We're bidding for a public tender from a provincial education authority: an obstacle avoiding robot car kit for secondary schools, about 2,000 a year. Pupils build it, program it and let it roam the classroom. It has to stop short of a wall or a box without touching it, look square to the left and square to the right, and carry on toward the freer side. I want at least 0.4 m/s on a flat floor, and it must get over the edge of a 2 mm play mat. One switch must stop the wheels even with a computer plugged in.

The course is written for the Uno R3 board layout, so the controller keeps that: 68.6 x 53.3 mm, 3.2 mm holes at (14.0, 2.5), (15.2, 50.8), (66.0, 7.6) and (66.0, 35.6) from the corner by the power jack, headers at 2.54 mm pitch. The tender fixes the supply at 7.4 V nominal and asks for 2.5 hours on a charge, charging without taking the car apart. Built and wired, it goes in a storage bin 220 long, 210 wide and 130 mm high. Keep it under 500 g, because a whole class set is carried in one crate. Pupils must be able to open the drive, see how it works and put it back, and the authority wants every worn piece sold as a spare. Floors are full of hair and dust, so whatever rolls has to come off by hand for cleaning.

The tender goes largely on price: aim for about 35 euros to make, battery included. We're a small plastics and electronics shop, and our press takes mouldings up to about 100 mm across, no more.

# The design

**What the classroom asks of it**

I assume a car of about 416 g, so 4.1 N on the floor. Three cases size it.
- Driving on the flat: with a rolling coefficient of 0.05, that is 0.2 N.
- The mat edge: this depends on the front support, below.
- A pupil's hand pressing on the middle with 50 N: about 25 N goes to the front support and 12.5 N to each wheel. With its share of the weight, a wheel sees 14 N.

**Two driven wheels and a ball**

Four driven wheels would steer by scrubbing. Two more drives at 28 g and two wheels at 34 g, less a 14 g front support, would also bring the car to about 526 g, over the limit. So I use two driven wheels, steered by their speed difference, and a free ball 86.5 mm ahead of the axle.

The ball carries about a third of the weight, 1.38 N by my estimate. A 14 mm ball meets a 2 mm edge at 44 degrees, which takes 1.38 x tan 44 = 1.3 N of push if it turns freely. With friction of about 0.2 in its plastic seat, 11 degrees more, it takes 1.38 x tan 55 = 2.0 N. The tyres can grip with about 0.6 x 2.7 = 1.6 N, so a car that starts against the edge slips. The ball's cage ends 4.5 mm above the floor, so the ball meets the edge first.

**A drive that pupils can open**

A closed, bought gearmotor would be cheapest, but single gears for it are not sold as spares. I buy the 130-size motor and make the gearbox.

At the wheel, the tyres' full grip takes 1.6 N x 33 mm / 2 = 0.026 N m each side. A reduction of 48 to 1 gives 0.03 N m rated and 0.078 N m at stall. At 30 to 1 the rated torque falls to 0.019 N m, too little. At 100 to 1 the 9,600 rpm motor gives 0.33 m/s, too slow.

The motor lies along the car, and a crown gear turns the drive through 90 degrees. Laid across the car, each motor would take 27 mm of width beside its 18.8 mm gearbox. Even at the full 210 mm, about 51 mm would remain between them, less than the controller's width.

The stages are 8:24, 9:36, 16:29 and 14:31 at module 0.5. The last three share one centre distance of 11.25 mm, so every gear but the motor's pinion sits on one of two axes: the output shaft and a 2 mm steel pin. At stall the last mesh carries 0.078 / 0.00775 = 10 N. Over 2.5 mm of face, with a form factor of 0.3, that is 27 MPa; acetal yields at about 60 MPa, and the moist nylon wheel at about 40. Acetal and nylon alternate along the train, so no teeth mesh with their own material. The second gear's bore does run nylon on nylon on the output shaft, in grease.

Both case halves are symmetric about their long middle plane, so the same mouldings serve left and right.

**Wheels that pull off**

The tyre is 66 mm across, hollow, and stretched on a 54 mm ABS rim. The nylon shaft is 5.4 mm with flats 3.7 mm apart. The flats drive the rim with 0.2 mm of play, and only four small crush ribs grip the shaft. They start 2.7 mm inside the hub and grip 4.95 mm of the shaft. From the hub's mouth they would grip 7.4 mm, and moulding scatter could then take the pull on a wheel to 90 N, which is hard for a pupil. With 14 N on the wheel, the shaft bends by 14 x 18.8 = 263 N mm where its flats begin, about 26 MPa. That is under nylon's 40 MPa, but the step there is sharp and still needs a radius.

**A flat chassis without tools**

The base is 152 mm long, too big for our press, and the price leaves no room for an outside tool of that size. So it is laser-cut from 3 mm PETG. Deck, motor cheeks and tabs are cut the same way, and so is the sensor bracket, which is then bent hot. Under the 50 N hand the plate sees 50 x 86.5 / 4 = 1,080 N mm; over 80 mm of width that is 9 MPa of the 50 or so that PETG bears, and the plate bends by 50 x 86.5³ / (48 x 2,100 x 180) = 1.8 mm.

Acrylic would bend only 1.2 mm and save 6 g on the car, but it may crack if the car falls off a table, and its splinters can cut a pupil. PETG is tougher but may cost more; drops from a table have to prove it.

Each gearbox is clamped between an outer cheek and an inner tab by two long M3 screws. The plate's tenons enter the cheek, and a screw with a trapped nut draws the cheek onto the plate's edge. The tab's notch grips the plate and takes the tilt from the overhung wheel: 14 x 18.1 / 21.8 = 12 N. The inside corners at the tenons, the trapped nut and the notch are cut round, because cracks start at sharp ones; those of the slots that the tabs drop into, and those beside the rear tongues of plate and deck, stay square as yet and must be rounded too.

The gears, case halves, rims, tyres, motor straps, horn and caster pieces are small, at most 66 mm across, and repeat every year, so they are moulded; case halves and rims get draft. The servo frame and switch mount are one a car and lightly loaded; they are printed in PETG, which saves two moulds.

**One pair of eyes that turns**

Three fixed sensors would need three boards and more wiring. One ultrasonic pair on a micro servo looks 90 degrees each way, with its eyes 80 mm above the floor. The 18 g head, about 20 mm from the axis, reaches 8.7 rad/s in 0.02 s with 0.018 x 0.02² x 8.7 / 0.02 = 0.003 N m, against the servo's rated 0.04. The servo hangs by its ears in a frame on two 20 mm posts, and a disc horn carries the bracket.

A roaming car also meets walls at a slant, and a look straight ahead gets little echo from them. So the program sweeps the head while driving, from 90 degrees left to 90 degrees right and back, in steps of 30 degrees and 0.1 s. I count on 15 degrees of beam to each side of a look. On a full pack the car does 0.59 x 7.0 / 5.1 = 0.8 m/s. A wall slanted by up to 15 degrees is faced at least every 0.6 s, in which the car runs 0.8 x 0.6 = 0.48 m. One of up to 45 degrees waits up to 0.8 s and comes nearer by 0.8 x cos 15 x 0.8 = 0.62 m, and one of up to 75 degrees waits up to 1.0 s and comes nearer by 0.8 x cos 45 x 1.0 = 0.57 m. The wheels stop at 0.85 m, which leaves about 0.2 m to coast. On rolling drag alone the car would need 0.8² / (2 x 0.05 x 9.81) = 0.65 m; the gears shorten that by an unknown amount. So the program must also short the motors through their bridges, or drive slower.

A still steeper wall is faced only by the looks square to the side, every 1.2 s, and comes nearer by up to 0.8 x cos 75 x 1.2 = 0.25 m. The wheels stand 0.07 m further out than the eyes. So these looks stop the car at 0.4 m, and it turns 30 degrees away from that wall. That leaves 0.08 m, of which a coast of 0.2 m takes 0.2 x cos 75 = 0.05 m.

**Power and the stop**

Two lithium cells give 7.4 V. Running current is 0.4 A for the motors, 0.16 A for logic and about 0.12 A for the servo through its converter, together 0.7 A. Over 2.5 hours that is 1.75 Ah, so I take a 2 Ah protected pack.

A motor stalls at 1.2 A, and one L293D channel gives 0.6 A. Each motor therefore has its own chip with both bridges in parallel, and a 0.55 A self-resetting fuse. The toggle switch is in the pack's positive lead. A diode keeps USB and the barrel jack away from wheels and servo.

**Leads**

Supply and motor leads run beside the board stack to screw terminals at the shield's edge. A cable tie round each motor relieves its solder joints. The sensor's four-core lead rises in a free loop behind the head, so that it can follow the turn.

**Building and opening it**

The caster is pressed into the bare plate, then the drives go on. Posts follow, and the pack is strapped between them while it is open from above. Then come switch, deck with controller, shield, servo, head, leads and last the wheels. Clear hot-melt holds the sensor's cans in the bracket and peels off for a change.

To open a drive, pull the wheel, undo the cheek and its long screws, cut the motor's tie, unhook the strap and take out two case screws. The tie is lost each time.

**Check against the brief**

- Speed 0.4 m/s: met. At 6.5 V from the pack the bridges leave 5.1 V, which gives 0.59 m/s unloaded; the flat floor takes about 5% of that.
- Mat edge, 2 mm: missed from a standstill, with 1.6 N of grip against about 2.0 N. A larger ball or less weight on it must mend that before release. Crossing at speed is to be tested.
- Stopping short of a wall: to be tested, with the trigger distance set in software to 0.85 m, and to 0.4 m for the looks square to the side. Soft or steeply slanted things return little echo. Walls met at a slant depend on the sweep, and have to be part of the test.
- Looking square left and right: met to about 2 degrees. The servo turns 90 degrees each way, and the horn's 21 teeth and four screw holes set the head in steps of 4.3 degrees.
- Carrying on toward the freer side: not shown; the choice has to be written with the sweep.
- Stop with a computer connected: met by the circuit as specified; the shield's diodes, fuses and converter are not drawn and have yet to be laid out.
- Controller layout: met, at 68.58 x 53.34 mm, with the brief's four 3.2 mm holes and 2.54 mm pitch.
- 7.4 V: met. 2.5 hours: met in ordinary driving with a new pack, 2 / 0.7 = 2.9 h; a pack that has lost more than an eighth of its capacity no longer reaches it. With both motors held at rated torque (0.55 A each) it is about 1.4 h.
- Charging in place: met, through the pack's rear socket with the car's plug pulled.
- Bin 220 x 210 x 130: met, at about 190 long with the head swinging and leads included, 185 wide and 112 high over the sensor lead.
- Under 500 g: about 416 g, an estimate to be weighed.
- Drive opens, pieces sold singly: met, with a new tie each time. How often the case screws can be driven into the ABS is to be tested.
- Rolling parts off by hand: to be tested. The cage should need about 18 N and a wheel about 40 N. Moulding scatter could take a wheel to 90 x 4.95 / 7.4 = 60 N; whether the loosest still stays on has to be tested.
- 35 euros: not costed; parts, moulds and labour have to be priced before we bid. Untooled flat parts, two printed pieces, shared left and right mouldings and a single sensor serve it.

Weak spots still open: the motor fuse's rating equals the current at rated torque, so long hard driving may trip it. I have to find a rating that carries this current and still ends a stall. The bridge chips waste about 1.4 V in ordinary driving, and more under load; the speed above allows for the 1.4 V.

I have yet to write the sweep. I release no car before it runs, and before the drops from a table, the pull on the wheels and the stop at slanted walls have been tested.

design.py (build123d, millimetres) builds the pieces and their assembly, and ends with product, the parts list, where each made piece names the folder of its shop programs. Its other words: bodies: what moves as one, the first standing still; joins: how the copies of a body hold; joints: a tree, each at 0 in the pose drawn; couples: gears, screws, belts and cables; rolls: how it runs on the floor; cables: drawn only; order: each copy with the way it comes from, and how far; show: about six seconds of the product at work; along: threaded on before the wire is fixed; yearly: how many are made in a year; spec: the ratings, loads, sizes and flows of such a product; drives: what moves each axis; tools: tool points with their payload. Part 1 of 3:

FILE: design.py
"""Two-wheel obstacle avoiding robot car. The axle is at x = 0, the nose toward -x, the car's left toward -y."""
import math
from itertools import islice

from build123d import *


# Wheels
TYRE_D, WHEEL_W, RIM_D = 66, 26, 54
AXLE_Z, WHEEL_Y = TYRE_D / 2, 78.5
TYRE_WALL, TYRE_SHOULDER, TYRE_CROWN, TYRE_BULGE = 2.6, 3.2, 0.4, 1  # hollow tyre
BEAD_D = 52.8  # stretched onto the rim
GROOVE_W, GROOVE_DEEP, RING_GROOVES, CROSS_GROOVES, CROSS_W, CROSS_SLANT = 1.2, 1, (-8, -4, 0, 4, 8), 22, 1.5, 14
BARREL_WALL, LAND_RISE, LAND_HALF = 1.5, 0.6, 10.2  # the tyre's beads sit on each side of the land
LIP_R, LEDGE_R, LEDGE_Z, SPOKE_BACK, SPOKE_FACE = 24.3, 22.3, 9, 7.4, 12.5
SPOKES, SPOKE_ROOT_W, SPOKE_TIP_W, SPOKE_TIP_R, SPOKE_VALLEY, SPOKE_WALL = 5, 9.6, 7.8, 23.2, 8, 1.4
DISH_D, DISH_Z, CAP_D, CAP_Z, STUD_D, STUD_R = 18, 9.4, 9.6, 11.6, 1.6, 6.8
HUB_D, HUB_END, HUB_CORE = 8.4, -18.4, 3.4
HUB_PLAY, HUB_CORNER, HUB_TIGHT, RIB_W, RIB_ANGLE, RIB_FREE = 0.2, 0.7, 0.1, 0.15, 30, 2.7  # only four crush ribs grip the shaft, behind a free mouth, so that every wheel holds and comes off by hand
WHEEL_POSE = 6

# Base plate
SHEET, PLATE_Z = 3, 15
PLATE_TOP = PLATE_Z + SHEET
NOSE_X, NOSE_Y, SIDE_X, SIDE_Y, FLARE_X, WAIST_X, WAIST_Y = -117.5, 32, -110, 42.5, -64, -29, 51
TAIL_X, TAIL_Y, REAR_POST_X, TONGUE_W = 26, 33, 29, 11
SPARE_D, SPARE_HOLES = 2.5, ((-113, 31), (-108.5, 37), (-95, 17.5), (-77, 29), (-49, 22), (-47, 41))
M3_CLEAR, M2_CLEAR, PILOT_D = 3.4, 2.4, 1.8  # ISO 273 medium; the pilot is for ST2.2 tapping screws
SLOT_PLAY, RELIEF_R = 0.25, 0.5  # the play takes up the scatter of kerf and sheet; loaded inside corners are cut round

# TT gearmotor. Its frame: the output shaft is z, pointing at the wheel, and the motor lies along +x.
MOTOR_Y, DRAFT = 49.5, 1
CASE_H, CASE_HALF, CASE_WALL, CASE_CORNER, CASE_FRONT = 22.4, 9.4, 1.3, 4.5, 25.6
CASE_FLOOR = CASE_HALF - CASE_WALL
FLOOR_R = CASE_WALL / 2  # inside, between floor and walls
CRADLE_END, CRADLE_FLAT = 36, 8.6
LUG_X, LUG_L, LUG_W, LUG_H = 30.2, 2.4, 4.6, 0.8
EYE_X, EYE_W, EYE_D = -13.8, 5.2, 2.8
FIX_X, FIX_PITCH, FIX_D = 20, 17.5, 3.1
CASE_SCREW_X, CASE_SCREW_Y, CASE_SCREW_SEAT = 22.4, 4.7, 7.2
CORED_X, CORED_Y, CORED_D = 23.3, 9, 1.6
PEG_H, PEG_HOLE_D, PEG_WALL = 2, 1.7, 0.9
FAR_PEG, FAR_PEG_D, PEG_SLOT_L = (-8.3, 8.3), 1.6, 2  # the gear pin locates the cover, and this pair clocks it, in slots that point at the pin
NEAR_PEG, NEAR_PEG_D = (6.9, 9.2), 1.4  # this pair only keeps the long walls in line, with room in round holes
NUB_D, NUB_H = 4, 2
SHAFT_D, SHAFT_FLATS, SHAFT_HALF, SHAFT_FLAT_FROM, JOURNAL_D, SHAFT_CORE = 5.4, 3.7, 18.5, 10.2, 7, 1.9
PIN_D, PIN_L, PIN_TIGHT, PIN_SLIP, LEAD_IN = 2, 18, 0.015, 0.02, 0.3  # a light press holds the pin upright in the base, and the cover slips over it and shuts it in
GEAR_PLAY, JOURNAL_PLAY = 0.1, 0.15  # gears and journals run in grease
MODULE, PRESSURE, SHIFT, ADDENDUM, DEDENDUM, BACKLASH = 0.5, 20, 0.3, 1, 1.25, 0.1
LONG_ADDENDUM, LONG_DEDENDUM = 1.15, 1.4  # the wheels' tips and their pinions' roots: the contact ratio stays over 1.15 with all play taken up
STUB_ADDENDUM, STUB_DEDENDUM = 0.9, 1.15  # the crown and the two smallest pinions, whose teeth would run to a point
PINION_T, CROWN_T, CROWN_PINION_T, SECOND_T, SECOND_PINION_T, THIRD_T, THIRD_PINION_T, OUTPUT_T = 8, 24, 9, 36, 16, 29, 14, 31  # 48 to 1
PIN_X = MODULE * (OUTPUT_T + THIRD_PINION_T) / 2
THIRD_RATIO = -OUTPUT_T / THIRD_PINION_T
SECOND_RATIO = -THIRD_RATIO * THIRD_T / SECOND_PINION_T
CROWN_RATIO = -SECOND_RATIO * SECOND_T / CROWN_PINION_T
ROTOR_RATIO = CROWN_RATIO * CROWN_T / PINION_T
CROWN_Z, CROWN_RING = (-4.6, -3.6, 2.85), (5.9, 6.9)  # web, then pinion; the ring's radii
SECOND_Z, THIRD_Z, OUTPUT_Z = (-1.3, 0.7, 5.05), (3, 4.8, 7.7), (5.2, 7.7)  # wheel, then pinion
END_PLAY, CROWN_BACK = 0.15, 0.05  # the crown's boss stands close behind it, and keeps it in mesh
PINION_FACE, PINION_L, PINION_HUB_D, PINION_BORE = 4, 6.5, 3.4, 1.95
CAN_D, CAN_FLATS, CAN_L, CAP_L, CAN_WALL = 20, 15, 20.5, 4.5, 0.7  # 130 motor
CAN_BOSS_D, CAN_BOSS_L, CAP_BOSS_D, CAP_BOSS_L, CAP_EDGE = 6, 1.6, 10, 2, 2
ROTOR_D, ROTOR_OUT, ROTOR_BACK, TAG_X, TAG_Z, TAG_OUT = 2, 9.5, 28, 6, -22.2, 9.4
STRAP_W, STRAP_T, STRAP_FROM, STRAP_RING = 9.5, 0.8, 28.3, 14.6
TIE_W, TIE_T, TIE_HEAD, TIE_X, TIED_X = 2.5, 0.9, (4.6, 4.6, 3.8), 42, 5.5

# Motor cheeks and tabs
CHEEK_Y = MOTOR_Y + CASE_HALF
CHEEK_X, CHEEK_Z, CHEEK_CORNER, CHEEK_BORE = (-28, 13), (11, 48), 3, 11
TENONS, TENON_L = (-18, 3), 10
T_SLOT_X, T_SLOT_DEEP, T_SLOT_BRIDGE = sum(TENONS) / 2, 10.5, 4  # a screw and a trapped nut draw the cheek onto the plate's edge
TAB_Y = MOTOR_Y - CASE_HALF - SHEET
TAB_W, TAB_TOP, TAB_NOTCH, TAB_TOE = 10, 46, 4, 4  # its notch grips the plate from above and below

# Deck and boards. Board sizes are those of the Arduino Uno R3, measured from its corner at the power jack.
POST_AF, DECK_POST_L, SERVO_POST_L, POST_WASHER = 5, 15, 20, (3.2, 7, 0.5)
DECK_POST_Z = PLATE_TOP + POST_WASHER[2]
DECK_Z, DECK_X, DECK_HALF, DECK_CORNER = DECK_POST_Z + DECK_POST_L, (-45, 25), 28, 3
BOARD_T, BOARD_L, BOARD_SHORT, BOARD_W, BOARD_HOLE_D, BOARD_X = 1.6, 68.58, 66.04, 53.34, 3.2, 25.5
BOARD_HOLES = ((66.04, 7.62), (66.04, 35.56), (13.97, 2.54), (15.24, 50.8))
TIE_HOLES = (BOARD_HOLES[0], BOARD_HOLES[3])
PITCH, PIN_SQUARE, PIN_HOLE, PIN_TAIL, CONTACT_SQUARE, CONTACT_GRIP = 2.54, 0.64, 1, 3, 1.3, 0.04
SPACER_H, SPACER_D, SOCKET_H, HEADER_H, HEADER_PIN = 1.6, 5, 8.5, 2.5, 6
USB_H, PAD_SIZE = 11.1, (10, 12, 0.5)  # the shield rests on a pad that covers the USB socket's shell
CONTROLLER_Z = DECK_Z + SHEET + SPACER_H
SHIELD_Z = CONTROLLER_Z + BOARD_T + USB_H + PAD_SIZE[2]
POWER_ROW, ANALOG_ROW, LOW_ROW, HIGH_ROW = (45.72, 2.54), (63.5, 2.54), (63.5, 50.8), (41.66, 50.8)  # the pin nearest the nose
SOCKETS = ((POWER_ROW, 8), (ANALOG_ROW, 6), (LOW_ROW, 8), (HIGH_ROW, 10))
HEADERS = ((POWER_ROW, 6), (ANALOG_ROW, 6), (LOW_ROW, 8), (HIGH_ROW, 8))
WAY, TERMINAL_DEEP, TERMINAL_H, TERMINAL_HOLE, ENTRY_Z = 5, 7.6, 10, 1.3, 3.2  # KF301-5.0
TERMINALS = (((4.2, 27), 3, -90), ((4.2, 14.5), 2, -90), ((64, 32), 3, 90), ((64, 19.5), 2, 90), ((20.5, 4.2), 2, 0))  # middle, ways, turn
SERVO_HEADER, PLUG_L, PLUG_WINDOW, JUMPER, JUMPER_H = (4.4, 47.5), 13, (1.3, 2, 4), (35, 9), 6.5  # a latch window: wide, high, and its height on the plug
USB_V, JACK_V = 39.2, 6.7
CHIPS, DIP_ROWS, DIP_HOLE, DIP_LEG = ((17.5, 28), (34.7, 27.5), (51, 28)), 7.62, 0.8, (0.3, 0.5)  # DIP-16: bridge, latch, bridge
DIP_SOCKET, DIP_BODY, DIP_RISE, DIP_SHOULDER, DIP_GRIP = (10.1, 20.3, 4.3), (6.4, 19.3, 3.3), 0.6, 1.3, 2.8
SENSOR_PADS = tuple((55, 14.6 - k * PITCH) for k in range(4))  # ground, echo, trigger, 5 V

# Battery pack. Two lithium cells leave 6 V for the motors after the bridges' loss
PACK_X, PACK_L, PACK_W, PACK_H, PACK_EDGE = -6.5, 62, 56, 11, 2  # 2.9 under the deck's screws, so that the cells may swell
PACK_SOCKET, SOCKET_DEEP, SOCKET_PLAY, PLUG_KEY = (21, 5.5), 8, 0.3, 0.8  # y and height of the socket in its rear face
BAND_X, BAND_W, BAND_T, BAND_LAP, BAND_SLOT = -3, 10, 1, 30, (10, 2.5)

# Ball caster
CASTER_X, STEM_D, STEM_TOP, STEM_BORE = -86.5, 9.5, 24, 7
BALL_D, BALL_PLAY, CAGE_D, FLANGE_D, FLANGE_T, PLUG_DEEP = 14, 0.4, 16.6, 17.4, 1.5, 3.3
CAGE_LIP_Z, CAGE_LIP_D, CAGE_LIP_W = 4.5, 13.4, 0.7  # the ball meets a mat's edge before the cage does
BARB_Z, BARB_W, BARB_L, BARB_RISE = 12, 2.4, 1.6, 0.5  # hold the cage on the stem; their backs slope, so that 15 to 20 N pull it off for cleaning
ARM_W, SLIT_W, SLIT_Z = 5, 1, 6.2  # the cage's two sprung arms
RING_RISE = 0.22  # a ring on the stem, over the plate, keeps it in when the press has relaxed
PRESS = 0.08  # interference of the stem in the plate

# Servo, SG90 size, measured from the pan axis and its own underside
PAN_X = -113
SERVO_L, SERVO_W, SERVO_H, SERVO_NOSE, HUMP_Z, SPLINE_Z = 22.5, 12, 22.5, 6, 26.7, 29.9
SERVO_MID = SERVO_L / 2 - SERVO_NOSE
EAR_Z, EAR_T, EAR_SPAN, EAR_PITCH, EAR_HOLE_D, LEAD_Z = 15.9, 2.5, 32.4, 28, 2.2, 4
SPLINE_D, SPLINE_ROOT, SPLINE_TEETH, SPLINE_GRIP = 4.8, 4.3, 21, 2.7
FRAME_Z, FRAME_T, FRAME_L, FRAME_W = PLATE_TOP + SERVO_POST_L, 5, 35.5, 18
FRAME_WINDOW = (23.5, 12.8)  # takes the largest SG90 body, 23 x 12.2
SERVO_Z = FRAME_Z - EAR_T - EAR_Z  # it hangs by its ears, 1.6 over the plate
SERVO_POST_X, SERVO_POST_Y, FRAME_LUG_D, FRAME_SINK = -103.5, 14, 9, 2
HORN_HUB_D, HORN_D, HORN_T, HORN_FLOOR, HORN_H, HORN_SCREW_Y = 7.2, 19.5, 2, 1, 4, 7  # a disc, which bears a push on the head
HORN_Z = SERVO_Z + SPLINE_Z - SPLINE_GRIP

# Sensor bracket, measured from the pan axis and the underside of its foot
BRACKET_Z = HORN_Z + HORN_H
BRACKET_W, BRACKET_FACE, FOOT_END, BEND_R, FOOT_CORNER = 48, -14.5, 10, 3, 2
EYE_Z, BROW_Z, BROW_R, BROW_DIP = 29, 42.5, 10, 2.5
SMILE_W, SMILE_Z = 19, (8.5, 12.5, 15)  # lower lip, upper lip, corners; no flat tongue under it, since the form bends the whole width
PIN_SLOT, SCREW_ACCESS_D = (11, 2.8), 5
EYE_PLAY = 0.3  # filled with clear hot-melt, which peels off to change the sensor

# HC-SR04 ultrasonic module
SENSOR_L, SENSOR_W, SENSOR_HOLES, SENSOR_HOLE_D, SENSOR_GAP = 45, 20, (40, 15), 2, 0.4
EYE_PITCH, TRANSDUCER_D, TRANSDUCER_L, MESH_D, TRANSDUCER_LEGS = 26, 16, 12, 13.4, 10
SENSOR_PINS_Y, SENSOR_PINS_OUT = 7.6, 3.9

# Toggle switch, MTS-202 size, measured from the face that bears on its mount
SWITCH_X, SWITCH_Y, SWITCH_Z = -77, 33.3, 28
SWITCH_BODY, SWITCH_SKIN, BUSH_D, BUSH_L, LUG_PITCH, SWITCH_LUG = (13, 11.4, 10.5), 0.4, 6, 8, 4.7, (0.8, 2, 4.5)
LEVER_PIVOT, LEVER_L, LEVER_TILT = 6.5, 12, 12
MOUNT_W, MOUNT_H, MOUNT_T, MOUNT_FOOT_T, MOUNT_CORNER = 16, 16, 2.2, 2.4, 2
MOUNT_SCREW_Y, MOUNT_SCREW_PITCH, MOUNT_EAR_D = 20, 17, 7.5  # the screws

# Leads: 28 AWG in the ribbons, 24 AWG for motors and supply
CORE_D, WIRE_D, SLEEVE_L, SLEEVE_OUT = 1.1, 1.3, 10, 3

# Standard heads and nuts: across and high
PAN_HEADS = {2: (4, 1.6), 2.2: (4.2, 1.83), 3: (5.6, 2.4)}
NUTS, LOCK_NUT_H = {2: (4, 1.6), 3: (5.5, 2.4), 6: (8, 1.8)}, 4

ON_FLOOR = (Align.CENTER, Align.CENTER, Align.MIN)
SLOPE = math.tan(math.radians(DRAFT))
CORE_SLOPE = 0.6 * SLOPE


def polar(r, degrees):
    return r * math.cos(math.radians(degrees)), r * math.sin(math.radians(degrees))


def level(z):
    return Plane.XY.offset(z)


def peg(x, y, z0, z1, d, slope=0.0):
    """A round boss or core pin, d across at z0, that narrows toward z1 by its draft."""
    plane = Plane((x, y, z0), x_dir=(1, 0, 0), z_dir=(0, 0, z1 - z0))
    h = abs(z1 - z0)
    return Solid.make_cone(d / 2, d / 2 - slope * h, h, plane) if slope else Solid.make_cylinder(d / 2, h, plane)


def lead_in(x, y, z, way, d):
    """The chamfer at the mouth of a bore that runs from z upward (way 1) or downward (-1)."""
    return peg(x, y, z, z + way * (LEAD_IN + 0.1), d + 2 * LEAD_IN, 1)


def turned(points):
    """The solid of revolution about z of an outline of (radius, z)."""
    with BuildPart() as part:
        with BuildSketch(Plane.XZ):
            Polygon(*points, align=None)
        revolve(axis=Axis.Z)
    return part.part


def flatted(d, flats):
    """A circle with two flats, parallel to x."""
    with BuildSketch() as sketch:
        Circle(d / 2)
        Rectangle(d + 1, flats, mode=Mode.INTERSECT)
    return sketch.sketch


def relieved(w, h):
    """A slot with a round relief in each corner."""
    with BuildSketch() as sketch:
        Rectangle(w, h)
        with GridLocations(w - RELIEF_R, h - RELIEF_R, 2, 2):
            Circle(RELIEF_R)
    return sketch.sketch


def on_board(u, v):
    """Where a point of the controller or the shield lies on the car."""
    return BOARD_X - u, BOARD_W / 2 - v


def row(first, count):
    return [(first[0] - k * PITCH, first[1]) for k in range(count)]


def ways(middle, count, turn):
    return [tuple(m + s for m, s in zip(middle, polar((k - (count - 1) / 2) * WAY, turn))) for k in range(count)]


DECK_POSTS = [on_board(*BOARD_HOLES[0]), on_board(*BOARD_HOLES[1]), (REAR_POST_X, 0)]
DECK_BOLTS = [on_board(*hole) for hole in BOARD_HOLES[2:]]
SERVO_POSTS = [(SERVO_POST_X, side * SERVO_POST_Y) for side in (-1, 1)]
EAR_HOLES = [(SERVO_MID + side * EAR_PITCH / 2, 0) for side in (-1, 1)]
MOUNT_SCREWS = [(SWITCH_X + side * MOUNT_SCREW_PITCH / 2, MOUNT_SCREW_Y) for side in (-1, 1)]
FAR_PEGS, NEAR_PEGS = ([(x, side * y) for side in (-1, 1)] for x, y in (FAR_PEG, NEAR_PEG))
FIX_HOLES = [(FIX_X, side * FIX_PITCH / 2) for side in (-1, 1)]
CASE_SCREWS = [(CASE_SCREW_X, side * CASE_SCREW_Y) for side in (-1, 1)]
SENSOR_PINS = [((k - 1.5) * PITCH, SENSOR_PINS_Y) for k in range(4)]
SERVO_PINS = [(SERVO_HEADER[0] + (k - 1) * PITCH, SERVO_HEADER[1]) for k in range(3)]
JUMPER_PINS = [(JUMPER[0] + side * PITCH / 2, JUMPER[1]) for side in (-1, 1)]
DIP_PINS = [(side * DIP_ROWS / 2, side * (k - 3.5) * PITCH) for side in (-1, 1) for k in range(8)]
TRANSDUCER_PINS = [(side * EYE_PITCH / 2 + leg * TRANSDUCER_LEGS / 2, 0) for side in (-1, 1) for leg in (-1, 1)]


# ---------------------------------------------------------------- sheet parts


def make_base_plate():
    half = [(NOSE_X, NOSE_Y), (SIDE_X, SIDE_Y), (FLARE_X, SIDE_Y), (WAIST_X, WAIST_Y), (CHEEK_X[0] + 1, CHEEK_Y), (CHEEK_X[1] + 3, CHEEK_Y), (TAIL_X, TAIL_Y)]
    nut_trap = relieved(NUTS[3][0] + SLOT_PLAY, LOCK_NUT_H + SLOT_PLAY)
    with BuildPart() as plate:
        with BuildSketch() as outline:
            Polygon(*[(x, -y) for x, y in half], *half[::-1], align=None)
            fillet(outline.vertices().filter_by(lambda v: abs(v.X - WAIST_X) < 0.1), 7)
            fillet(outline.vertices().filter_by(lambda v: v.X < SIDE_X + 0.1 or v.X > CHEEK_X[1]), 2)
            with Locations((REAR_POST_X - TONGUE_W / 2, 0)):
                SlotCenterToCenter(TONGUE_W, TONGUE_W)
            with Locations(*[(x, 0) for x in TENONS]):
                Rectangle(TENON_L, 2 * (CHEEK_Y + SHEET))
            with Locations(*[(x + end * (TENON_L + RELIEF_R) / 2, side * CHEEK_Y) for x in TENONS for end in (-1, 1) for side in (-1, 1)]):
                Circle(RELIEF_R, mode=Mode.SUBTRACT)
            with Locations(*[(T_SLOT_X, side * CHEEK_Y) for side in (-1, 1)]):
                SlotOverall(2 * T_SLOT_DEEP, M3_CLEAR, rotation=90, mode=Mode.SUBTRACT)
            with Locations(*[(T_SLOT_X, side * (CHEEK_Y - T_SLOT_BRIDGE - (LOCK_NUT_H + SLOT_PLAY) / 2)) for side in (-1, 1)]):
                add(nut_trap, mode=Mode.SUBTRACT)
            with Locations(*[(-FIX_X - TAB_NOTCH, side * (TAB_Y + SHEET / 2)) for side in (-1, 1)]):
                Rectangle(TAB_W + SLOT_PLAY, SHEET + SLOT_PLAY, mode=Mode.SUBTRACT)
            with Locations(*DECK_POSTS, *SERVO_POSTS, *MOUNT_SCREWS):
                Circle(M3_CLEAR / 2, mode=Mode.SUBTRACT)
            with Locations(*[(BAND_X, side * (PACK_W + BAND_SLOT[1] - SLOT_PLAY) / 2) for side in (-1, 1)]):
                SlotCenterToCenter(*BAND_SLOT, mode=Mode.SUBTRACT)
            with Locations(*[(x, side * y) for x, y in SPARE_HOLES for side in (-1, 1)]):
                Circle(SPARE_D / 2, mode=Mode.SUBTRACT)
            with Locations((CASTER_X, 0)):
                Circle(STEM_D / 2, mode=Mode.SUBTRACT)
        extrude(amount=SHEET)
    return plate.part


def make_deck():
    with BuildPart() as deck:
        with BuildSketch():
            with Locations((sum(DECK_X) / 2, 0)):
                RectangleRounded(DECK_X[1] - DECK_X[0], 2 * DECK_HALF, DECK_CORNER)
            with Locations((DECK_X[1], 0)):
                SlotCenterToCenter(2 * (REAR_POST_X - DECK_X[1]), TONGUE_W)
            with Locations(*DECK_POSTS):
                Circle(M3_CLEAR / 2, mode=Mode.SUBTRACT)
            with Locations(*DECK_BOLTS):
                Circle(M2_CLEAR / 2, mode=Mode.SUBTRACT)
        extrude(amount=SHEET)
    return deck.part


def make_motor_cheek():
    """Lies in the car's x and z, with the axle at the origin."""
    slot = relieved(TENON_L + SLOT_PLAY, SHEET + SLOT_PLAY)
    with BuildPart() as cheek:
        with BuildSketch():
            with Locations((sum(CHEEK_X) / 2, sum(CHEEK_Z) / 2 - AXLE_Z)):
                RectangleRounded(CHEEK_X[1] - CHEEK_X[0], CHEEK_Z[1] - CHEEK_Z[0], CHEEK_CORNER)
            Circle(CHEEK_BORE / 2, mode=Mode.SUBTRACT)
            with Locations((-PIN_X, 0)):  # pilot for the gearbox's nub
                Circle((NUB_D + SLOT_PLAY) / 2, mode=Mode.SUBTRACT)
            with Locations(*[(-x, y) for x, y in FIX_HOLES], (T_SLOT_X, PLATE_Z + SHEET / 2 - AXLE_Z)):
                Circle(M3_CLEAR / 2, mode=Mode.SUBTRACT)
            with Locations(*[(x, PLATE_Z + (SHEET + SLOT_PLAY) / 2 - AXLE_Z) for x in TENONS]):  # the plate stands on the slots' floors
                add(slot, mode=Mode.SUBTRACT)
        extrude(amount=SHEET)
    return cheek.part


def make_motor_tab():
    """Drops into its slot and slides back onto the plate. The wheel's overhang presses the notch's roof on the plate. Its origin lies midway between the screws."""
    notch = relieved(2 * TAB_NOTCH, SHEET + SLOT_PLAY)
    with BuildPart() as tab:
        with BuildSketch():
            with Locations((0, TAB_TOP - AXLE_Z)):
                RectangleRounded(TAB_W, TAB_TOP - PLATE_Z + TAB_TOE, 1.5, align=(Align.CENTER, Align.MAX))
            with Locations((TAB_W / 2, PLATE_TOP - (SHEET + SLOT_PLAY) / 2 - AXLE_Z)):
                add(notch, mode=Mode.SUBTRACT)
            with Locations(*[(0, y) for _, y in FIX_HOLES]):
                Circle(M3_CLEAR / 2, mode=Mode.SUBTRACT)
        extrude(amount=SHEET)
    return tab.part


BEND_X, BEND_Z = BRACKET_FACE + SHEET + BEND_R, SHEET + BEND_R


def smile():
    corners = (-SMILE_W / 2, SMILE_Z[2]), (SMILE_W / 2, SMILE_Z[2])
    with BuildSketch() as sketch:
        with BuildLine():
            for lip in SMILE_Z[:2]:
                ThreePointArc(corners[0], (0, lip), corners[1])
        make_face()
        fillet(sketch.vertices(), 0.5)
    return sketch.sketch


def bracket_face():
    """The upright above the bend: two eyes, a slot for the header's pins, and a smile."""
    mouth = smile()
    with BuildSketch() as face:
        with Locations((0, BEND_Z)):
            Rectangle(BRACKET_W, BROW_Z - BEND_Z, align=(Align.CENTER, Align.MIN))
        fillet(face.vertices().group_by(Axis.Y)[-1], BROW_R)
        dip_half = BRACKET_W / 2 - BROW_R - 4
        dip_r = (dip_half**2 + BROW_DIP**2) / (2 * BROW_DIP)
        with Locations((0, BROW_Z - BROW_DIP + dip_r)):
            Circle(dip_r, mode=Mode.SUBTRACT)
        fillet(face.vertices().filter_by(lambda v: abs(abs(v.X) - dip_half) < 0.1), 12)
        add(mouth, mode=Mode.SUBTRACT)
        with Locations((-EYE_PITCH / 2, EYE_Z), (EYE_PITCH / 2, EYE_Z)):
            Circle((TRANSDUCER_D + EYE_PLAY) / 2, mode=Mode.SUBTRACT)
        with Locations((0, EYE_Z + SENSOR_PINS_Y)):
            SlotOverall(*PIN_SLOT, mode=Mode.SUBTRACT)
    return face.sketch


def bracket_foot():
    """The flat part behind the bend, with a way for the driver to the horn's screw."""
    with BuildSketch() as foot:
        with Locations((BEND_X, 0)):
            Rectangle(FOOT_END - BEND_X, BRACKET_W, align=(Align.MIN, Align.CENTER))
        fillet(foot.vertices().filter_by(lambda v: abs(v.X - BEND_X) > 1), FOOT_CORNER)
        Circle(SCREW_ACCESS_D / 2, mode=Mode.SUBTRACT)
    return foot.sketch


def make_sensor_bracket():
    foot, face = bracket_foot(), Plane.YZ.offset(BRACKET_FACE) * bracket_face()
    with BuildPart() as bracket:
        extrude(foot, SHEET, dir=(0, 0, 1))
        extrude(face, SHEET, dir=(1, 0, 0))
        with BuildSketch(Plane.YZ.offset(BEND_X)):
            Rectangle(BRACKET_W, SHEET, align=(Align.CENTER, Align.MIN))
        revolve(axis=Axis((BEND_X, 0, BEND_Z), (0, 1, 0)), revolution_arc=90)
        with Locations(*[(0, side * HORN_SCREW_Y, SHEET) for side in (-1, 1)]):
            Hole(PILOT_D / 2, SHEET)
    return bracket.part


# ---------------------------------------------------------------- wheels


def star(inset):
    """The five spokes, drawn in by inset for draft."""
    root = SPOKE_ROOT_W / 2 / math.tan(math.pi / SPOKES)
    spoke = [(root, -SPOKE_ROOT_W / 2), (SPOKE_TIP_R, -SPOKE_TIP_W / 2), (SPOKE_TIP_R, SPOKE_TIP_W / 2)]
    points = [polar(math.hypot(x, y), math.degrees(math.atan2(y, x)) + k * 360 / SPOKES - 90) for k in range(SPOKES) for x, y in spoke]
    with BuildSketch() as sketch:
        Polygon(*points, align=None)
        if inset:
            offset(amount=-inset, kind=Kind.INTERSECTION)
        fillet(sketch.vertices().filter_by(lambda v: math.hypot(v.X, v.Y) < DISH_D / 2), SPOKE_VALLEY + inset)
    return sketch.sketch


def spoke_hollows():
    """The spokes are cored out from behind."""
    with BuildPart() as hollows:
        with BuildSketch(level(SPOKE_BACK)):
            with PolarLocations((DISH_D / 2 + SPOKE_TIP_R) / 2, SPOKES, -90):
                Trapezoid(SPOKE_ROOT_W - 2 * SPOKE_WALL - 0.2, SPOKE_TIP_R - DISH_D / 2 - 2 * SPOKE_WALL, 85, rotation=-90)
        extrude(amount=SPOKE_FACE - SPOKE_BACK - SPOKE_WALL, taper=2)
    return hollows.part


def hub_socket(ribbed):
    """Takes the TT shaft, 5.4 with flats 3.7 apart; where ribbed, between ribs on its round sides."""
    room, crests = (flatted(d, SHAFT_FLATS + HUB_PLAY) for d in (SHAFT_D + HUB_PLAY, SHAFT_D - HUB_TIGHT))
    with BuildSketch() as sketch:
        add(room)
        fillet(sketch.vertices().filter_by(lambda v: abs(v.Y) > 1), HUB_CORNER)
        if ribbed:
            for side in (-1, 1):
                Rectangle(HUB_D, RIB_W, rotation=side * RIB_ANGLE, mode=Mode.SUBTRACT)
        add(crests)
    return sketch.sketch


def make_rim():
    r, half = RIM_D / 2, WHEEL_W / 2
    barrel = [(r, half), (r + 0.05, LAND_HALF + 0.2), (r + LAND_RISE, LAND_HALF - 0.4), (r + LAND_RISE + LAND_HALF * SLOPE, 0)]
    inside = [(r - BARREL_WALL + 0.1, -half), (r - BARREL_WALL - 0.15, SPOKE_BACK), (LEDGE_R, SPOKE_BACK), (LEDGE_R + 0.1, LEDGE_Z), (LIP_R - 0.4, LEDGE_Z), (LIP_R, half - 0.4), (LIP_R + 0.4, half)]
    spokes, hollows = [level(SPOKE_BACK) * star(0), level(SPOKE_FACE) * star(0.3)], spoke_hollows()
    socket_end = SHAFT_HALF - (WHEEL_Y - MOTOR_Y)
    mouth, socket = level(HUB_END) * hub_socket(False), level(HUB_END + RIB_FREE) * hub_socket(True)
    with BuildPart() as rim:
        add(turned([*barrel, *[(x, -z) for x, z in barrel[-2::-1]], *inside]))
        loft(spokes)
        add(hollows, mode=Mode.SUBTRACT)
        add(peg(0, 0, SPOKE_FACE, DISH_Z, DISH_D, 0.2), mode=Mode.SUBTRACT)
        add(peg(0, 0, DISH_Z, CAP_Z, CAP_D, 0.15))
        add([peg(*polar(STUD_R, k * 360 / SPOKES + 90), DISH_Z, DISH_Z + 1, STUD_D, 0.1) for k in range(SPOKES)])
        add(peg(0, 0, SPOKE_BACK, HUB_END, HUB_D + (SPOKE_BACK - HUB_END) * SLOPE, CORE_SLOPE))
        extrude(mouth, RIB_FREE, dir=(0, 0, 1), mode=Mode.SUBTRACT)
        extrude(socket, socket_end - HUB_END - RIB_FREE, dir=(0, 0, 1), mode=Mode.SUBTRACT)
        add(peg(0, 0, HUB_END, HUB_END + 0.9, SHAFT_D + 0.6, 1.4), mode=Mode.SUBTRACT)
        add(peg(0, 0, socket_end, CAP_Z - 1.6, HUB_CORE, CORE_SLOPE), mode=Mode.SUBTRACT)
    return rim.part


def tyre_section(inset):
    """The tyre's outline in a plane through its axis, or one that lies inset within it."""
    r, half = TYRE_D / 2 - inset, WHEEL_W / 2 - inset
    edge, bulge = r - TYRE_CROWN, half + TYRE_BULGE
    side = [(edge, bulge), (RIM_D / 2 + TYRE_BULGE, bulge), (RIM_D / 2, half), (BEAD_D / 2, half - 0.3)]
    with BuildSketch() as sketch:
        with BuildLine():
            Polyline(*side, *[(x, -z) for x, z in side[::-1]])
            ThreePointArc((edge, -bulge), (r, 0), (edge, bulge))
        make_face()
        fillet(sketch.vertices().group_by(Axis.X)[-1], TYRE_SHOULDER - inset)
    return sketch.sketch


def make_tyre():
    outer, inner, under = tyre_section(0), tyre_section(TYRE_WALL), Plane.XZ * tyre_section(GROOVE_DEEP + 0.2)
    lean, reach = math.tan(math.radians(CROSS_SLANT)) * WHEEL_W / 4, WHEEL_W / 2 + 2 * TYRE_BULGE
    with BuildPart() as groove:  # from beside the middle out over the shoulder
        with BuildSketch(Plane.YZ.offset(TYRE_D / 2 - TYRE_SHOULDER + 0.6)):
            Polygon((-lean, 0.2), (CROSS_W - lean, 0.2), (CROSS_W + lean, reach), (lean, reach), align=None)
        extrude(amount=TYRE_SHOULDER)
        revolve(Rot(0, 0, -20) * under, Axis.Z, 40, mode=Mode.SUBTRACT)
    grooves = [groove.part, Rot(0, 0, 180 / CROSS_GROOVES) * groove.part.mirror(Plane.XY)]
    with BuildPart() as tyre:
        with BuildSketch(Plane.XZ.rotated((0, 0, 90 / CROSS_GROOVES))):
            add(outer)
            add(inner, mode=Mode.SUBTRACT)
            with Locations(*[(TYRE_D / 2 - GROOVE_DEEP - TYRE_CROWN * (2 * z / WHEEL_W) ** 2, z) for z in RING_GROOVES]):
                Rectangle(TYRE_WALL, GROOVE_W, align=(Align.MIN, Align.CENTER), mode=Mode.SUBTRACT)
        revolve(axis=Axis.Z)
        with PolarLocations(0, CROSS_GROOVES):
            add(grooves, mode=Mode.SUBTRACT)
    return tyre.part


# ---------------------------------------------------------------- gearmotor


def gear(teeth, shift, on_pin=False, addendum=ADDENDUM, dedendum=DEDENDUM):
    """An involute outline with a tooth on +x; on the pin, with a gap on -x."""
    r, alpha = MODULE * teeth / 2, math.radians(PRESSURE)
    base, tip, root = r * math.cos(alpha), r + MODULE * (addendum + shift), r - MODULE * (dedendum - shift)
    involute = lambda radius: math.tan(a := math.acos(min(base / radius, 1))) - a
    thick = MODULE * (math.pi / 2 + 2 * shift * math.tan(alpha)) - BACKLASH / 2
    half = lambda radius: math.degrees(thick / (2 * r) + involute(r) - involute(radius))
    start = max(base, root)
    radii = (start, start + 0.4 * (tip - start), tip)
    with BuildSketch() as sketch:
        with BuildLine():
            for k in range(teeth):
                at = (k + on_pin * (teeth + 1) / 2) * 360 / teeth
                for side in (-1, 1):
                    ThreePointArc(*[polar(x, at + side * half(x)) for x in radii])
                    if start > root:
                        Line(polar(root, at + side * half(start)), polar(start, at + side * half(start)))
                Line(polar(tip, at - half(tip)), polar(tip, at + half(tip)))
                Line(polar(root, at + half(start)), polar(root, at + 360 / teeth - half(start)))
        make_face()
    return sketch.sketch


def crown_tooth_section(radius):
    """A face gear's tooth where it crosses that radius: a rack at the pressure angle that the pinion has there."""
    r, alpha = MODULE * PINION_T / 2, math.radians(PRESSURE)
    rolling = radius * PINION_T / CROWN_T
    angle = math.acos(r * math.cos(alpha) / rolling)
    gap = rolling * (MODULE * (math.pi / 2 + 2 * SHIFT * math.tan(alpha)) / (2 * r) + math.tan(alpha) - alpha - math.tan(angle) + angle)
    half = lambda z: math.pi * radius / CROWN_T - gap - BACKLASH / 4 - (z + rolling) * math.tan(angle)
    root, tip = -r - MODULE * (SHIFT + STUB_DEDENDUM), -r - MODULE * (SHIFT - STUB_ADDENDUM)
    return [(-half(root), root), (half(root), root), (half(tip), tip), (-half(tip), tip)]


def make_crown_gear():
    web, floor, top = CROWN_Z
    sections = [crown_tooth_section(r) for r in CROWN_RING]
    root, pinion = sections[0][0][1], level(floor) * gear(CROWN_PINION_T, SHIFT, True, STUB_ADDENDUM, LONG_DEDENDUM)
    with BuildPart() as tooth:
        for radius, points in zip(CROWN_RING, sections):
            with BuildSketch(Plane.YZ.offset(radius)):
                Polygon(*points, align=None)
        loft()
    with BuildPart() as crown:
        add(turned([(0, web), (CROWN_RING[1] + 0.1, web), (CROWN_RING[1] + 0.1, root), (CROWN_RING[0] - 0.1, root), (CROWN_RING[0] - 0.2, floor), (0, floor)]))
        with PolarLocations(0, CROWN_T, 180 / CROWN_T):
            add(tooth.part)
        extrude(pinion, top - floor)
        Hole((PIN_D + GEAR_PLAY) / 2)
        add(lead_in(0, 0, web, 1, PIN_D + GEAR_PLAY), mode=Mode.SUBTRACT)
    return crown.part


def double_gear(wheel_teeth, pinion_teeth, heights, bore, on_pin):
    low, middle, top = heights
    wheel, pinion = level(low) * gear(wheel_teeth, -SHIFT, on_pin, LONG_ADDENDUM), level(middle) * gear(pinion_teeth, SHIFT, on_pin, dedendum=LONG_DEDENDUM)
    with BuildPart() as part:
        extrude(wheel, middle - low)
        extrude(pinion, top - middle)
        Hole(bore / 2)
        add([lead_in(0, 0, low, 1, bore), lead_in(0, 0, top, -1, bore)], mode=Mode.SUBTRACT)
    return part.part


def make_second_gear():
    """Runs loose on the output shaft."""
    return double_gear(SECOND_T, SECOND_PINION_T, SECOND_Z, SHAFT_D + GEAR_PLAY, False)


def make_third_gear():
    return double_gear(THIRD_T, THIRD_PINION_T, THIRD_Z, PIN_D + GEAR_PLAY, True)


def make_output_shaft():
    wheel, end = level(OUTPUT_Z[0]) * gear(OUTPUT_T, -SHIFT, addendum=LONG_ADDENDUM), flatted(SHAFT_D, SHAFT_FLATS)
    with BuildPart() as shaft:
        add(peg(0, 0, -SHAFT_FLAT_FROM, SHAFT_FLAT_FROM, SHAFT_D))
        extrude(end, SHAFT_HALF, both=True)
        chamfer([e for e in shaft.edges() if abs(e.center().Z) > SHAFT_HALF - 0.01], 0.3)
        extrude(wheel, OUTPUT_Z[1] - OUTPUT_Z[0])
        add([peg(0, 0, OUTPUT_Z[1], SHAFT_FLAT_FROM - LEAD_IN, JOURNAL_D), peg(0, 0, SHAFT_FLAT_FROM - LEAD_IN, SHAFT_FLAT_FROM, JOURNAL_D, 1)])
        add([peg(0, 0, side * SHAFT_HALF, side * 0.8, SHAFT_CORE, CORE_SLOPE) for side in (-1, 1)], mode=Mode.SUBTRACT)
    return shaft.part


def make_pinion():
    """Its tip is at z = 0, and its hub toward the motor."""
    teeth = gear(PINION_T, SHIFT, False, STUB_ADDENDUM, STUB_DEDENDUM)
    with BuildPart() as pinion:
        extrude(teeth, -PINION_FACE)
        add(peg(0, 0, -PINION_FACE, -PINION_L, PINION_HUB_D))
        Hole(PINION_BORE / 2)
        add(peg(0, 0, -PINION_L, 0.3 - PINION_L, ROTOR_D + 0.2, 0.6), mode=Mode.SUBTRACT)
    return pinion.part


def case_outline(inset):
    """The gear room's outline at the seam, inset from the outside."""
    with BuildSketch() as sketch:
        with Locations(((CASE_FRONT - CASE_H / 2) / 2, 0)):
            Rectangle(CASE_FRONT + CASE_H / 2 - 2 * inset, CASE_H - 2 * inset)
        fillet(sketch.vertices().group_by(Axis.X)[0], CASE_CORNER - inset)
    return sketch.sketch


def gear_room(side):
    """The hollow on that side of the seam, with draft on its walls and a radius round its floor."""
    sections = [case_outline(CASE_WALL), level(side * CASE_FLOOR) * case_outline(CASE_WALL + CASE_HALF * SLOPE)]
    with BuildPart() as room:
        loft(sections, ruled=True)
        fillet(room.edges().filter_by(lambda edge: abs(edge.center().Z) > CASE_FLOOR - 0.01), FLOOR_R)
    return room.part


def peg_slot(x, y):
    """The cover's slot for a far peg, in line with the gear pin, with a lead-in."""
    turn = math.degrees(math.atan2(y, x - PIN_X))
    with BuildPart() as slot:
        for wider, depth, taper in ((0, 2 * PEG_H, math.degrees(CORE_SLOPE)), (2 * LEAD_IN, LEAD_IN + 0.1, 45)):
            with BuildSketch():
                with Locations((x, y)):
                    SlotOverall(PEG_SLOT_L + wider, PEG_HOLE_D + wider, rotation=turn)
            extrude(amount=depth, taper=taper)
    return slot.part


def motor_seat(side):
    """The room for the motor's can on that side of the seam, with draft on the wall that it bears against."""
    can = Plane.YZ.offset(CASE_FRONT - 1) * flatted(CAN_D + 0.1, CAN_FLATS + 0.1)
    with BuildPart() as seat:
        extrude(can, CAN_L)
        with BuildSketch(Plane.XZ):
            Polygon(*[(CASE_FRONT + x, side * z) for x, z in ((-CAN_FLATS * CORE_SLOPE, -CAN_FLATS / 2), (CAN_L, -CAN_FLATS / 2), (CAN_L, CAN_FLATS), (CAN_FLATS * CORE_SLOPE / 2, CAN_FLATS))], align=None)
        extrude(amount=CASE_H, both=True, mode=Mode.INTERSECT)
    return seat.part


def gearbox_half(side):
    """What both halves share, on that side of the seam: gear room, motor cradle, strap lug, eye and fixing holes."""
    lean = CASE_HALF * SLOPE
    outside = [case_outline(0), level(side * CASE_HALF) * case_outline(lean)]
    cradle, room, seat = Plane.YZ.offset(CASE_FRONT - CASE_WALL) * flatted(CASE_H - 0.1, 2 * CRADLE_FLAT), gear_room(side), motor_seat(side)
    floor, top = side * CASE_FLOOR, side * CASE_HALF
    with BuildPart() as half:
        extrude(cradle, CRADLE_END - CASE_FRONT + CASE_WALL)
        with BuildSketch(Plane.XZ):
            Polygon((0, 0), (CRADLE_END, 0), (CRADLE_END - lean, top), (0, top), align=None)
        extrude(amount=CASE_H, both=True, mode=Mode.INTERSECT)
        loft(outside, ruled=True)
        add(room, mode=Mode.SUBTRACT)
        add([peg(x, y, floor, 0, hole + 2 * PEG_WALL + 0.1, CORE_SLOPE) for pair, hole in ((FAR_PEGS, PEG_SLOT_L), (NEAR_PEGS, PEG_HOLE_D)) for x, y in pair])
        add([peg(x, y - math.copysign(0.45, y), floor, 0, 5.2, CORE_SLOPE) for x, y in FIX_HOLES])
        add([peg(x, y, floor, 0, 4.6, CORE_SLOPE) for x, y in CASE_SCREWS])
        with BuildSketch(level(floor)):  # the corners between bosses and walls
            with Locations(*[(CASE_SCREW_X + 0.2, y * (CASE_SCREW_Y + CASE_H / 2 - 1) / 2) for y in (-1, 1)]):
                Rectangle(4.4, CASE_H / 2 - 1 - CASE_SCREW_Y)
        extrude(amount=-floor, taper=DRAFT)
        add(seat, mode=Mode.SUBTRACT)
        with BuildSketch(Plane.YZ.offset(CASE_FRONT)):
            Circle(CAN_BOSS_D / 2 + 0.05)
        extrude(amount=-CAN_BOSS_L - 0.2, mode=Mode.SUBTRACT)
        with BuildSketch(Plane.XZ):  # the strap rides up the ramp and drops behind the lug
            Polygon(*[(LUG_X + x, side * (CRADLE_FLAT + z)) for x, z in ((0, 0), (LUG_L, 0), (LUG_L / 3, LUG_H), (0, LUG_H))], align=None)
        extrude(amount=LUG_W / 2, both=True)
        with BuildSketch():
            with Locations((EYE_X + 0.3, 0)):
                RectangleRounded(EYE_W + 0.6, EYE_W, 0.8)
            with Locations((EYE_X, 0)):
                Circle(EYE_D / 2, mode=Mode.SUBTRACT)
        extrude(amount=side * CASE_WALL)
        add([peg(x, y, 0, top, FIX_D + 0.2, CORE_SLOPE) for x, y in FIX_HOLES], mode=Mode.SUBTRACT)
        add([peg(CORED_X, y * CORED_Y, 0, top, CORED_D + 0.2, CORE_SLOPE) for y in (-1, 1)], mode=Mode.SUBTRACT)
    return half.part


def make_gearbox_base():
    """The half toward the middle of the car."""
    half, shaft_boss, pin_boss = gearbox_half(-1), SECOND_Z[0] - END_PLAY, CROWN_Z[0] - CROWN_BACK
    mouth = SHAFT_D + JOURNAL_PLAY + 2 * CORE_SLOPE * (CASE_HALF + shaft_boss)
    with BuildPart() as base:
        add(half)
        add(peg(0, 0, -CASE_FLOOR, shaft_boss, SHAFT_D + 2.8, SLOPE))
        add(peg(PIN_X, 0, -CASE_FLOOR, pin_boss, PIN_D + 2.4, SLOPE))
        add([peg(x, y, 0, PEG_H, d, 0.05) for pair, d in ((FAR_PEGS, FAR_PEG_D), (NEAR_PEGS, NEAR_PEG_D)) for x, y in pair])
        chamfer(base.edges().group_by(Axis.Z)[-1], LEAD_IN)
        add([peg(0, 0, shaft_boss, -CASE_HALF, mouth, CORE_SLOPE), lead_in(0, 0, shaft_boss, -1, mouth)], mode=Mode.SUBTRACT)
        add([peg(PIN_X, 0, pin_boss, -CASE_FLOOR, PIN_D - PIN_TIGHT), lead_in(PIN_X, 0, pin_boss, -1, PIN_D - PIN_TIGHT)], mode=Mode.SUBTRACT)
        add([peg(x, y, 0, -CASE_FLOOR, PILOT_D, CORE_SLOPE) for x, y in CASE_SCREWS], mode=Mode.SUBTRACT)
        add([lead_in(x, y, 0, -1, PILOT_D) for x, y in CASE_SCREWS], mode=Mode.SUBTRACT)
    return base.part


def make_gearbox_cover():
    """The half toward the wheel."""
    half, slots, thrust = gearbox_half(1), [peg_slot(x, y) for x, y in FAR_PEGS], OUTPUT_Z[1] + END_PLAY
    with BuildPart() as cover:
        add(half)
        add([peg(0, 0, CASE_FLOOR, thrust, JOURNAL_D + 3), peg(PIN_X, 0, CASE_FLOOR, thrust, PIN_D + 2.4)])
        add(peg(PIN_X, 0, CASE_HALF, CASE_HALF + NUB_H, NUB_D, 0.05))
        add([peg(x, y, CASE_FLOOR, CASE_SCREW_SEAT - CASE_WALL, 6) for x, y in CASE_SCREWS])
        add([peg(0, 0, 0, CASE_HALF, JOURNAL_D + JOURNAL_PLAY), lead_in(0, 0, thrust, 1, JOURNAL_D + JOURNAL_PLAY)], mode=Mode.SUBTRACT)
        add([peg(PIN_X, 0, 0, PIN_L - CASE_FLOOR + 0.2, PIN_D + PIN_SLIP), lead_in(PIN_X, 0, thrust, 1, PIN_D + PIN_SLIP)], mode=Mode.SUBTRACT)
        add(slots, mode=Mode.SUBTRACT)
        add([peg(x, y, 0, 2 * PEG_H, PEG_HOLE_D, CORE_SLOPE) for x, y in NEAR_PEGS], mode=Mode.SUBTRACT)
        add([lead_in(x, y, 0, 1, PEG_HOLE_D) for x, y in NEAR_PEGS], mode=Mode.SUBTRACT)
        add([peg(x, y, 0, CASE_SCREW_SEAT, 2.45, CORE_SLOPE) for x, y in CASE_SCREWS], mode=Mode.SUBTRACT)
        add([peg(x, y, CASE_SCREW_SEAT, CASE_HALF, 4.4) for x, y in CASE_SCREWS], mode=Mode.SUBTRACT)
    return cover.part


MOTOR_END = CASE_FRONT + CAN_L + CAP_L


def strap_outline(out):
    """The U that the strap follows, at out from its inside: along the cradle, in to the can, and round the end cap."""
    cradle, can = CRADLE_FLAT + out, CAN_FLATS / 2 + out
    side = [(STRAP_FROM, cradle + 0.1), (CRADLE_END + 0.3 + out / 6, cradle + 0.02), (CRADLE_END + 3.6 + out / 6, can + 0.14), (MOTOR_END + out, can + 0.02)]
    with BuildSketch() as sketch:
        Polygon(*[(x, -z) for x, z in side], *side[::-1], align=None)
        fillet(sketch.vertices().group_by(Axis.X)[-1], CAP_EDGE + out)
    return Plane.XZ * sketch.sketch


STRAP_WINDOW = (LUG_L + 0.6, LUG_W + 0.4)


def make_motor_strap():
    outer, inner = strap_outline(STRAP_T), strap_outline(0)
    with BuildPart() as strap:
        extrude(outer, STRAP_W / 2, both=True)
        extrude(inner, STRAP_W, both=True, mode=Mode.SUBTRACT)
        with BuildSketch(Plane.YZ.offset(MOTOR_END)):
            Circle(STRAP_RING / 2)
            Rectangle(STRAP_RING, CAN_FLATS - 2 * CAP_EDGE, mode=Mode.INTERSECT)
        extrude(amount=STRAP_T)
        with BuildSketch(Plane.YZ.offset(MOTOR_END - CAP_EDGE)):
            Circle(CAP_BOSS_D / 2 + 0.1)
        extrude(amount=2 * CAP_EDGE, mode=Mode.SUBTRACT)
        with Locations((LUG_X, 0, 0)):
            Box(*STRAP_WINDOW, CASE_H, align=(Align.MIN, Align.CENTER, Align.CENTER), mode=Mode.SUBTRACT)
    return strap.part


def make_motor_can():
    """Bought: the steel can with its two magnets. The front face is z = 0, and the shaft points to +z."""
    outside, inside = flatted(CAN_D, CAN_FLATS), level(-CAN_WALL) * flatted(CAN_D - 2 * CAN_WALL, CAN_FLATS - 2 * CAN_WALL)
    with BuildPart() as can:
        extrude(outside, -CAN_L)
        fillet(can.edges().group_by(Axis.Z)[-1], 0.6)
        extrude(inside, -CAN_L, mode=Mode.SUBTRACT)
        with BuildSketch(level(-3)):
            Circle(CAN_D / 2 - CAN_WALL / 2)
            Rectangle(CAN_D, 11, mode=Mode.INTERSECT)
            Circle(6.8, mode=Mode.SUBTRACT)
        extrude(amount=-13)
        add(peg(0, 0, 0, CAN_BOSS_L, CAN_BOSS_D))
        Hole(ROTOR_D / 2 + 0.03)
    return can.part


def brush():
    points = [(TAG_X, -TAG_OUT), (TAG_X, -4.5), (2.05, -2), (2.05, 2)]
    with BuildPart() as strip:
        with BuildSketch(level(TAG_Z)):
            Polygon(*[(x + 0.15, y) for x, y in points], *[(x - 0.15, y - 0.15 * (0 < k < 3)) for k, (x, y) in enumerate(points[::-1])], align=None)
        extrude(amount=0.9, both=True)
    return strip.part


def make_motor_brush():
    """Bought: a brush, which ends outside in its solder tag."""
    return brush()


def make_motor_cap():
    """Bought: the end cap that carries the brushes and the rear bearing."""
    outside, strip = level(-CAN_L) * flatted(CAN_D, CAN_FLATS), brush()
    with BuildPart() as cap:
        extrude(outside, -CAP_L)
        fillet(cap.edges().group_by(Axis.Z)[0], CAP_EDGE)
        add(peg(0, 0, -CAN_L - CAP_L, -CAN_L - CAP_L - CAP_BOSS_L, CAP_BOSS_D))
        add(peg(0, 0, -CAN_L, 1 - CAN_L - CAP_L, 9), mode=Mode.SUBTRACT)
        add([strip, Pos(0, 0, 2 * TAG_Z) * Rot(0, 180, 0) * strip], mode=Mode.SUBTRACT)
        Hole(ROTOR_D / 2 + 0.03, ROTOR_BACK)
    return cap.part


def make_motor_rotor():
    """Bought: shaft, three-pole armature, windings and commutator."""
    with BuildPart() as rotor:
        add(peg(0, 0, -ROTOR_BACK, ROTOR_OUT, ROTOR_D))
        chamfer(rotor.edges().filter_by(GeomType.CIRCLE), 0.2)
        with BuildSketch(level(-5)):
            Circle(6.3)
            with PolarLocations(6, 3):
                Rectangle(3, 1.6, mode=Mode.SUBTRACT)
        extrude(amount=-9)
        add([peg(0, 0, -2.5, -16.5, 8.6), peg(0, 0, -0.9, -2.5, 3.4), peg(0, 0, -16.5, 1.2 - CAN_L - CAP_L, 3.7)])
    return rotor.part


def tie_outline(out):
    """Round the can, the strap on its flats, and the two leads that lie beside the strap on +y."""
    strap, wire = CAN_FLATS / 2 + STRAP_T + 0.13, CAN_FLATS / 2 + WIRE_D + 0.1
    with BuildSketch() as sketch:
        Circle(CAN_D / 2 + out)
        with Locations((0, (wire - strap) / 2)):
            Rectangle(CAN_D + 4, wire + strap + 2 * out, mode=Mode.INTERSECT)
        with Locations((0, wire - WIRE_D)):
            SlotCenterToCenter(2 * TIED_X, 2 * (WIRE_D + out))
    return sketch.sketch


def make_motor_tie():
    """Bought: a 2.5 mm cable tie drawn round can, strap and leads, with its head on +x."""
    outside, inside = tie_outline(TIE_T), tie_outline(0)
    with BuildPart() as tie:
        extrude(outside, TIE_W / 2, both=True)
        with BuildSketch():
            with Locations((CAN_D / 2 + TIE_HEAD[2] / 2 + 0.3, 0)):
                RectangleRounded(TIE_HEAD[2] + 0.6, TIE_HEAD[0], 1)
        extrude(amount=TIE_HEAD[1] / 2, both=True)
        extrude(inside, TIE_HEAD[1], both=True, mode=Mode.SUBTRACT)
    return tie.part

# ---------------------------------------------------------------- caster, posts and mounts


def cage_openings(reach):
    """On +y: the window for a barb, and a slit on each side of its arm."""
    with BuildPart() as openings:
        with BuildSketch(Plane.XZ):
            with Locations((0, BARB_Z)):
                Rectangle(BARB_W + 0.4, BARB_L + 0.2, align=(Align.CENTER, Align.MAX))
            with Locations(*[(side * (ARM_W + SLIT_W) / 2, SLIT_Z) for side in (-1, 1)]):
                Rectangle(SLIT_W, PLATE_Z - FLANGE_T - SLIT_Z, align=(Align.CENTER, Align.MIN))
        extrude(amount=-reach)
    return openings.part


def make_caster_cage():
    """The ball drops in from above, and the lip keeps it. Two sprung arms hook over the stem's barbs. The floor is z = 0."""
    top, bore, lip, flank = PLATE_Z - FLANGE_T, (BALL_D + BALL_PLAY) / 2, CAGE_LIP_D / 2, CAGE_D / 2 - 0.1
    inside = [(bore + LEAD_IN, top), (bore, top - 0.5), (bore - CORE_SLOPE * (top - 0.5 - SLIT_Z), SLIT_Z - 0.4), (lip, CAGE_LIP_Z)]
    outside = [(lip + CAGE_LIP_W, CAGE_LIP_Z), (flank, CAGE_LIP_Z + flank - lip - CAGE_LIP_W), (CAGE_D / 2, top)]
    openings = cage_openings(CAGE_D)
    with BuildPart() as cage:
        add(turned(inside + outside))
        with PolarLocations(0, 2):
            add(openings, mode=Mode.SUBTRACT)
    return cage.part


def make_caster_stem():
    """Shuts the cage, bears on the ball, and is pressed into the plate up to its flange, past its ring."""
    under, plug, stem = PLATE_Z - FLANGE_T, (BALL_D + BALL_PLAY) / 2 - 0.06, (STEM_D + PRESS) / 2
    low, floor = under - PLUG_DEEP, BALL_D + 1.6
    with BuildPart() as part:
        add(turned([(0, BARB_Z - BARB_L), (plug, BARB_Z - BARB_L), (plug + BARB_RISE, BARB_Z - BARB_RISE - 0.15), (plug + BARB_RISE, BARB_Z - BARB_RISE), (plug, BARB_Z), (0, BARB_Z)]))
        Box(BARB_W, CAGE_D, PLATE_Z, align=ON_FLOOR, mode=Mode.INTERSECT)
        add(turned([(0, low), (plug - 0.2, low), (plug, low + 0.2), (plug, under), (FLANGE_D / 2 - 0.1, under), (FLANGE_D / 2, PLATE_Z), (stem, PLATE_Z), (stem, PLATE_TOP),
                    (STEM_D / 2 + RING_RISE, PLATE_TOP + 0.3), (stem - 0.05, PLATE_TOP + 1.8), (stem - 0.1, STEM_TOP - 0.5), (stem - 0.4, STEM_TOP), (STEM_BORE / 2, STEM_TOP), (STEM_BORE / 2 - 0.2, floor), (0, floor)]))
        with Locations((0, 0, BALL_D - (BALL_D + BALL_PLAY) / 2 + 0.02)):
            Sphere((BALL_D + BALL_PLAY) / 2, mode=Mode.SUBTRACT)
    return part.part


POST_CHAMFER = 0.4


def post(length):
    """Bought: a brass hexagon standoff, M3 at both ends."""
    corner = POST_AF / math.sqrt(3)
    with BuildPart() as part:
        with BuildSketch():
            RegularPolygon(POST_AF / 2, 6, major_radius=False)
        extrude(amount=length)
        add(turned([(1.5, 0), (corner - POST_CHAMFER, 0), (corner + 0.1, POST_CHAMFER + 0.1), (corner + 0.1, length - POST_CHAMFER - 0.1), (corner - POST_CHAMFER, length), (1.5, length)]), mode=Mode.INTERSECT)
    return part.part


def make_deck_post():
    return post(DECK_POST_L)


def make_servo_post():
    return post(SERVO_POST_L)


def make_servo_frame():
    """Lies on the servo's ears. Its origin is on the pan axis."""
    lugs = [(x - PAN_X, y) for x, y in SERVO_POSTS]
    with BuildPart() as frame:
        with BuildSketch():
            with Locations((SERVO_MID, 0)):
                RectangleRounded(FRAME_L, FRAME_W, 1.5)
            with Locations((lugs[0][0], 0)):
                SlotCenterToCenter(2 * SERVO_POST_Y, FRAME_LUG_D, rotation=90)
            with Locations((SERVO_MID, 0)):
                Rectangle(*FRAME_WINDOW, mode=Mode.SUBTRACT)
            with Locations(*EAR_HOLES):
                Circle(PILOT_D / 2, mode=Mode.SUBTRACT)
        extrude(amount=FRAME_T)
        with Locations(*[(x, y, FRAME_T) for x, y in lugs]):
            CounterBoreHole(M3_CLEAR / 2, 3.1, FRAME_SINK)
    return frame.part


def make_switch_mount():
    """Its origin lies on the plate, under the face that the switch bears on."""
    screw_y = MOUNT_SCREW_Y - SWITCH_Y
    with BuildPart() as mount:
        with BuildSketch():
            Rectangle(MOUNT_W, -screw_y, align=(Align.CENTER, Align.MAX))
            with Locations((0, screw_y)):
                SlotCenterToCenter(MOUNT_SCREW_PITCH, MOUNT_EAR_D)
            with Locations(*[(x - SWITCH_X, screw_y) for x, _ in MOUNT_SCREWS]):
                Circle(M3_CLEAR / 2, mode=Mode.SUBTRACT)
        extrude(amount=MOUNT_FOOT_T)
        with BuildSketch(Plane.XZ) as upright:
            Rectangle(MOUNT_W, MOUNT_H, align=(Align.CENTER, Align.MIN))
            fillet(upright.vertices().group_by(Axis.Y)[-1], MOUNT_CORNER)
            with Locations((0, SWITCH_Z - PLATE_TOP)):  # M6 x 0.75 bush
                Circle(BUSH_D / 2 + 0.1, mode=Mode.SUBTRACT)
        extrude(amount=-MOUNT_T)
    return mount.part


# ---------------------------------------------------------------- servo and sensor


def spline():
    """SG90 spline: 21 teeth, 4.8 across."""
    with BuildSketch() as sketch:
        Polygon(*[polar((SPLINE_ROOT if k % 2 else SPLINE_D) / 2, k * 180 / SPLINE_TEETH) for k in range(2 * SPLINE_TEETH)], align=None)
    return sketch.sketch
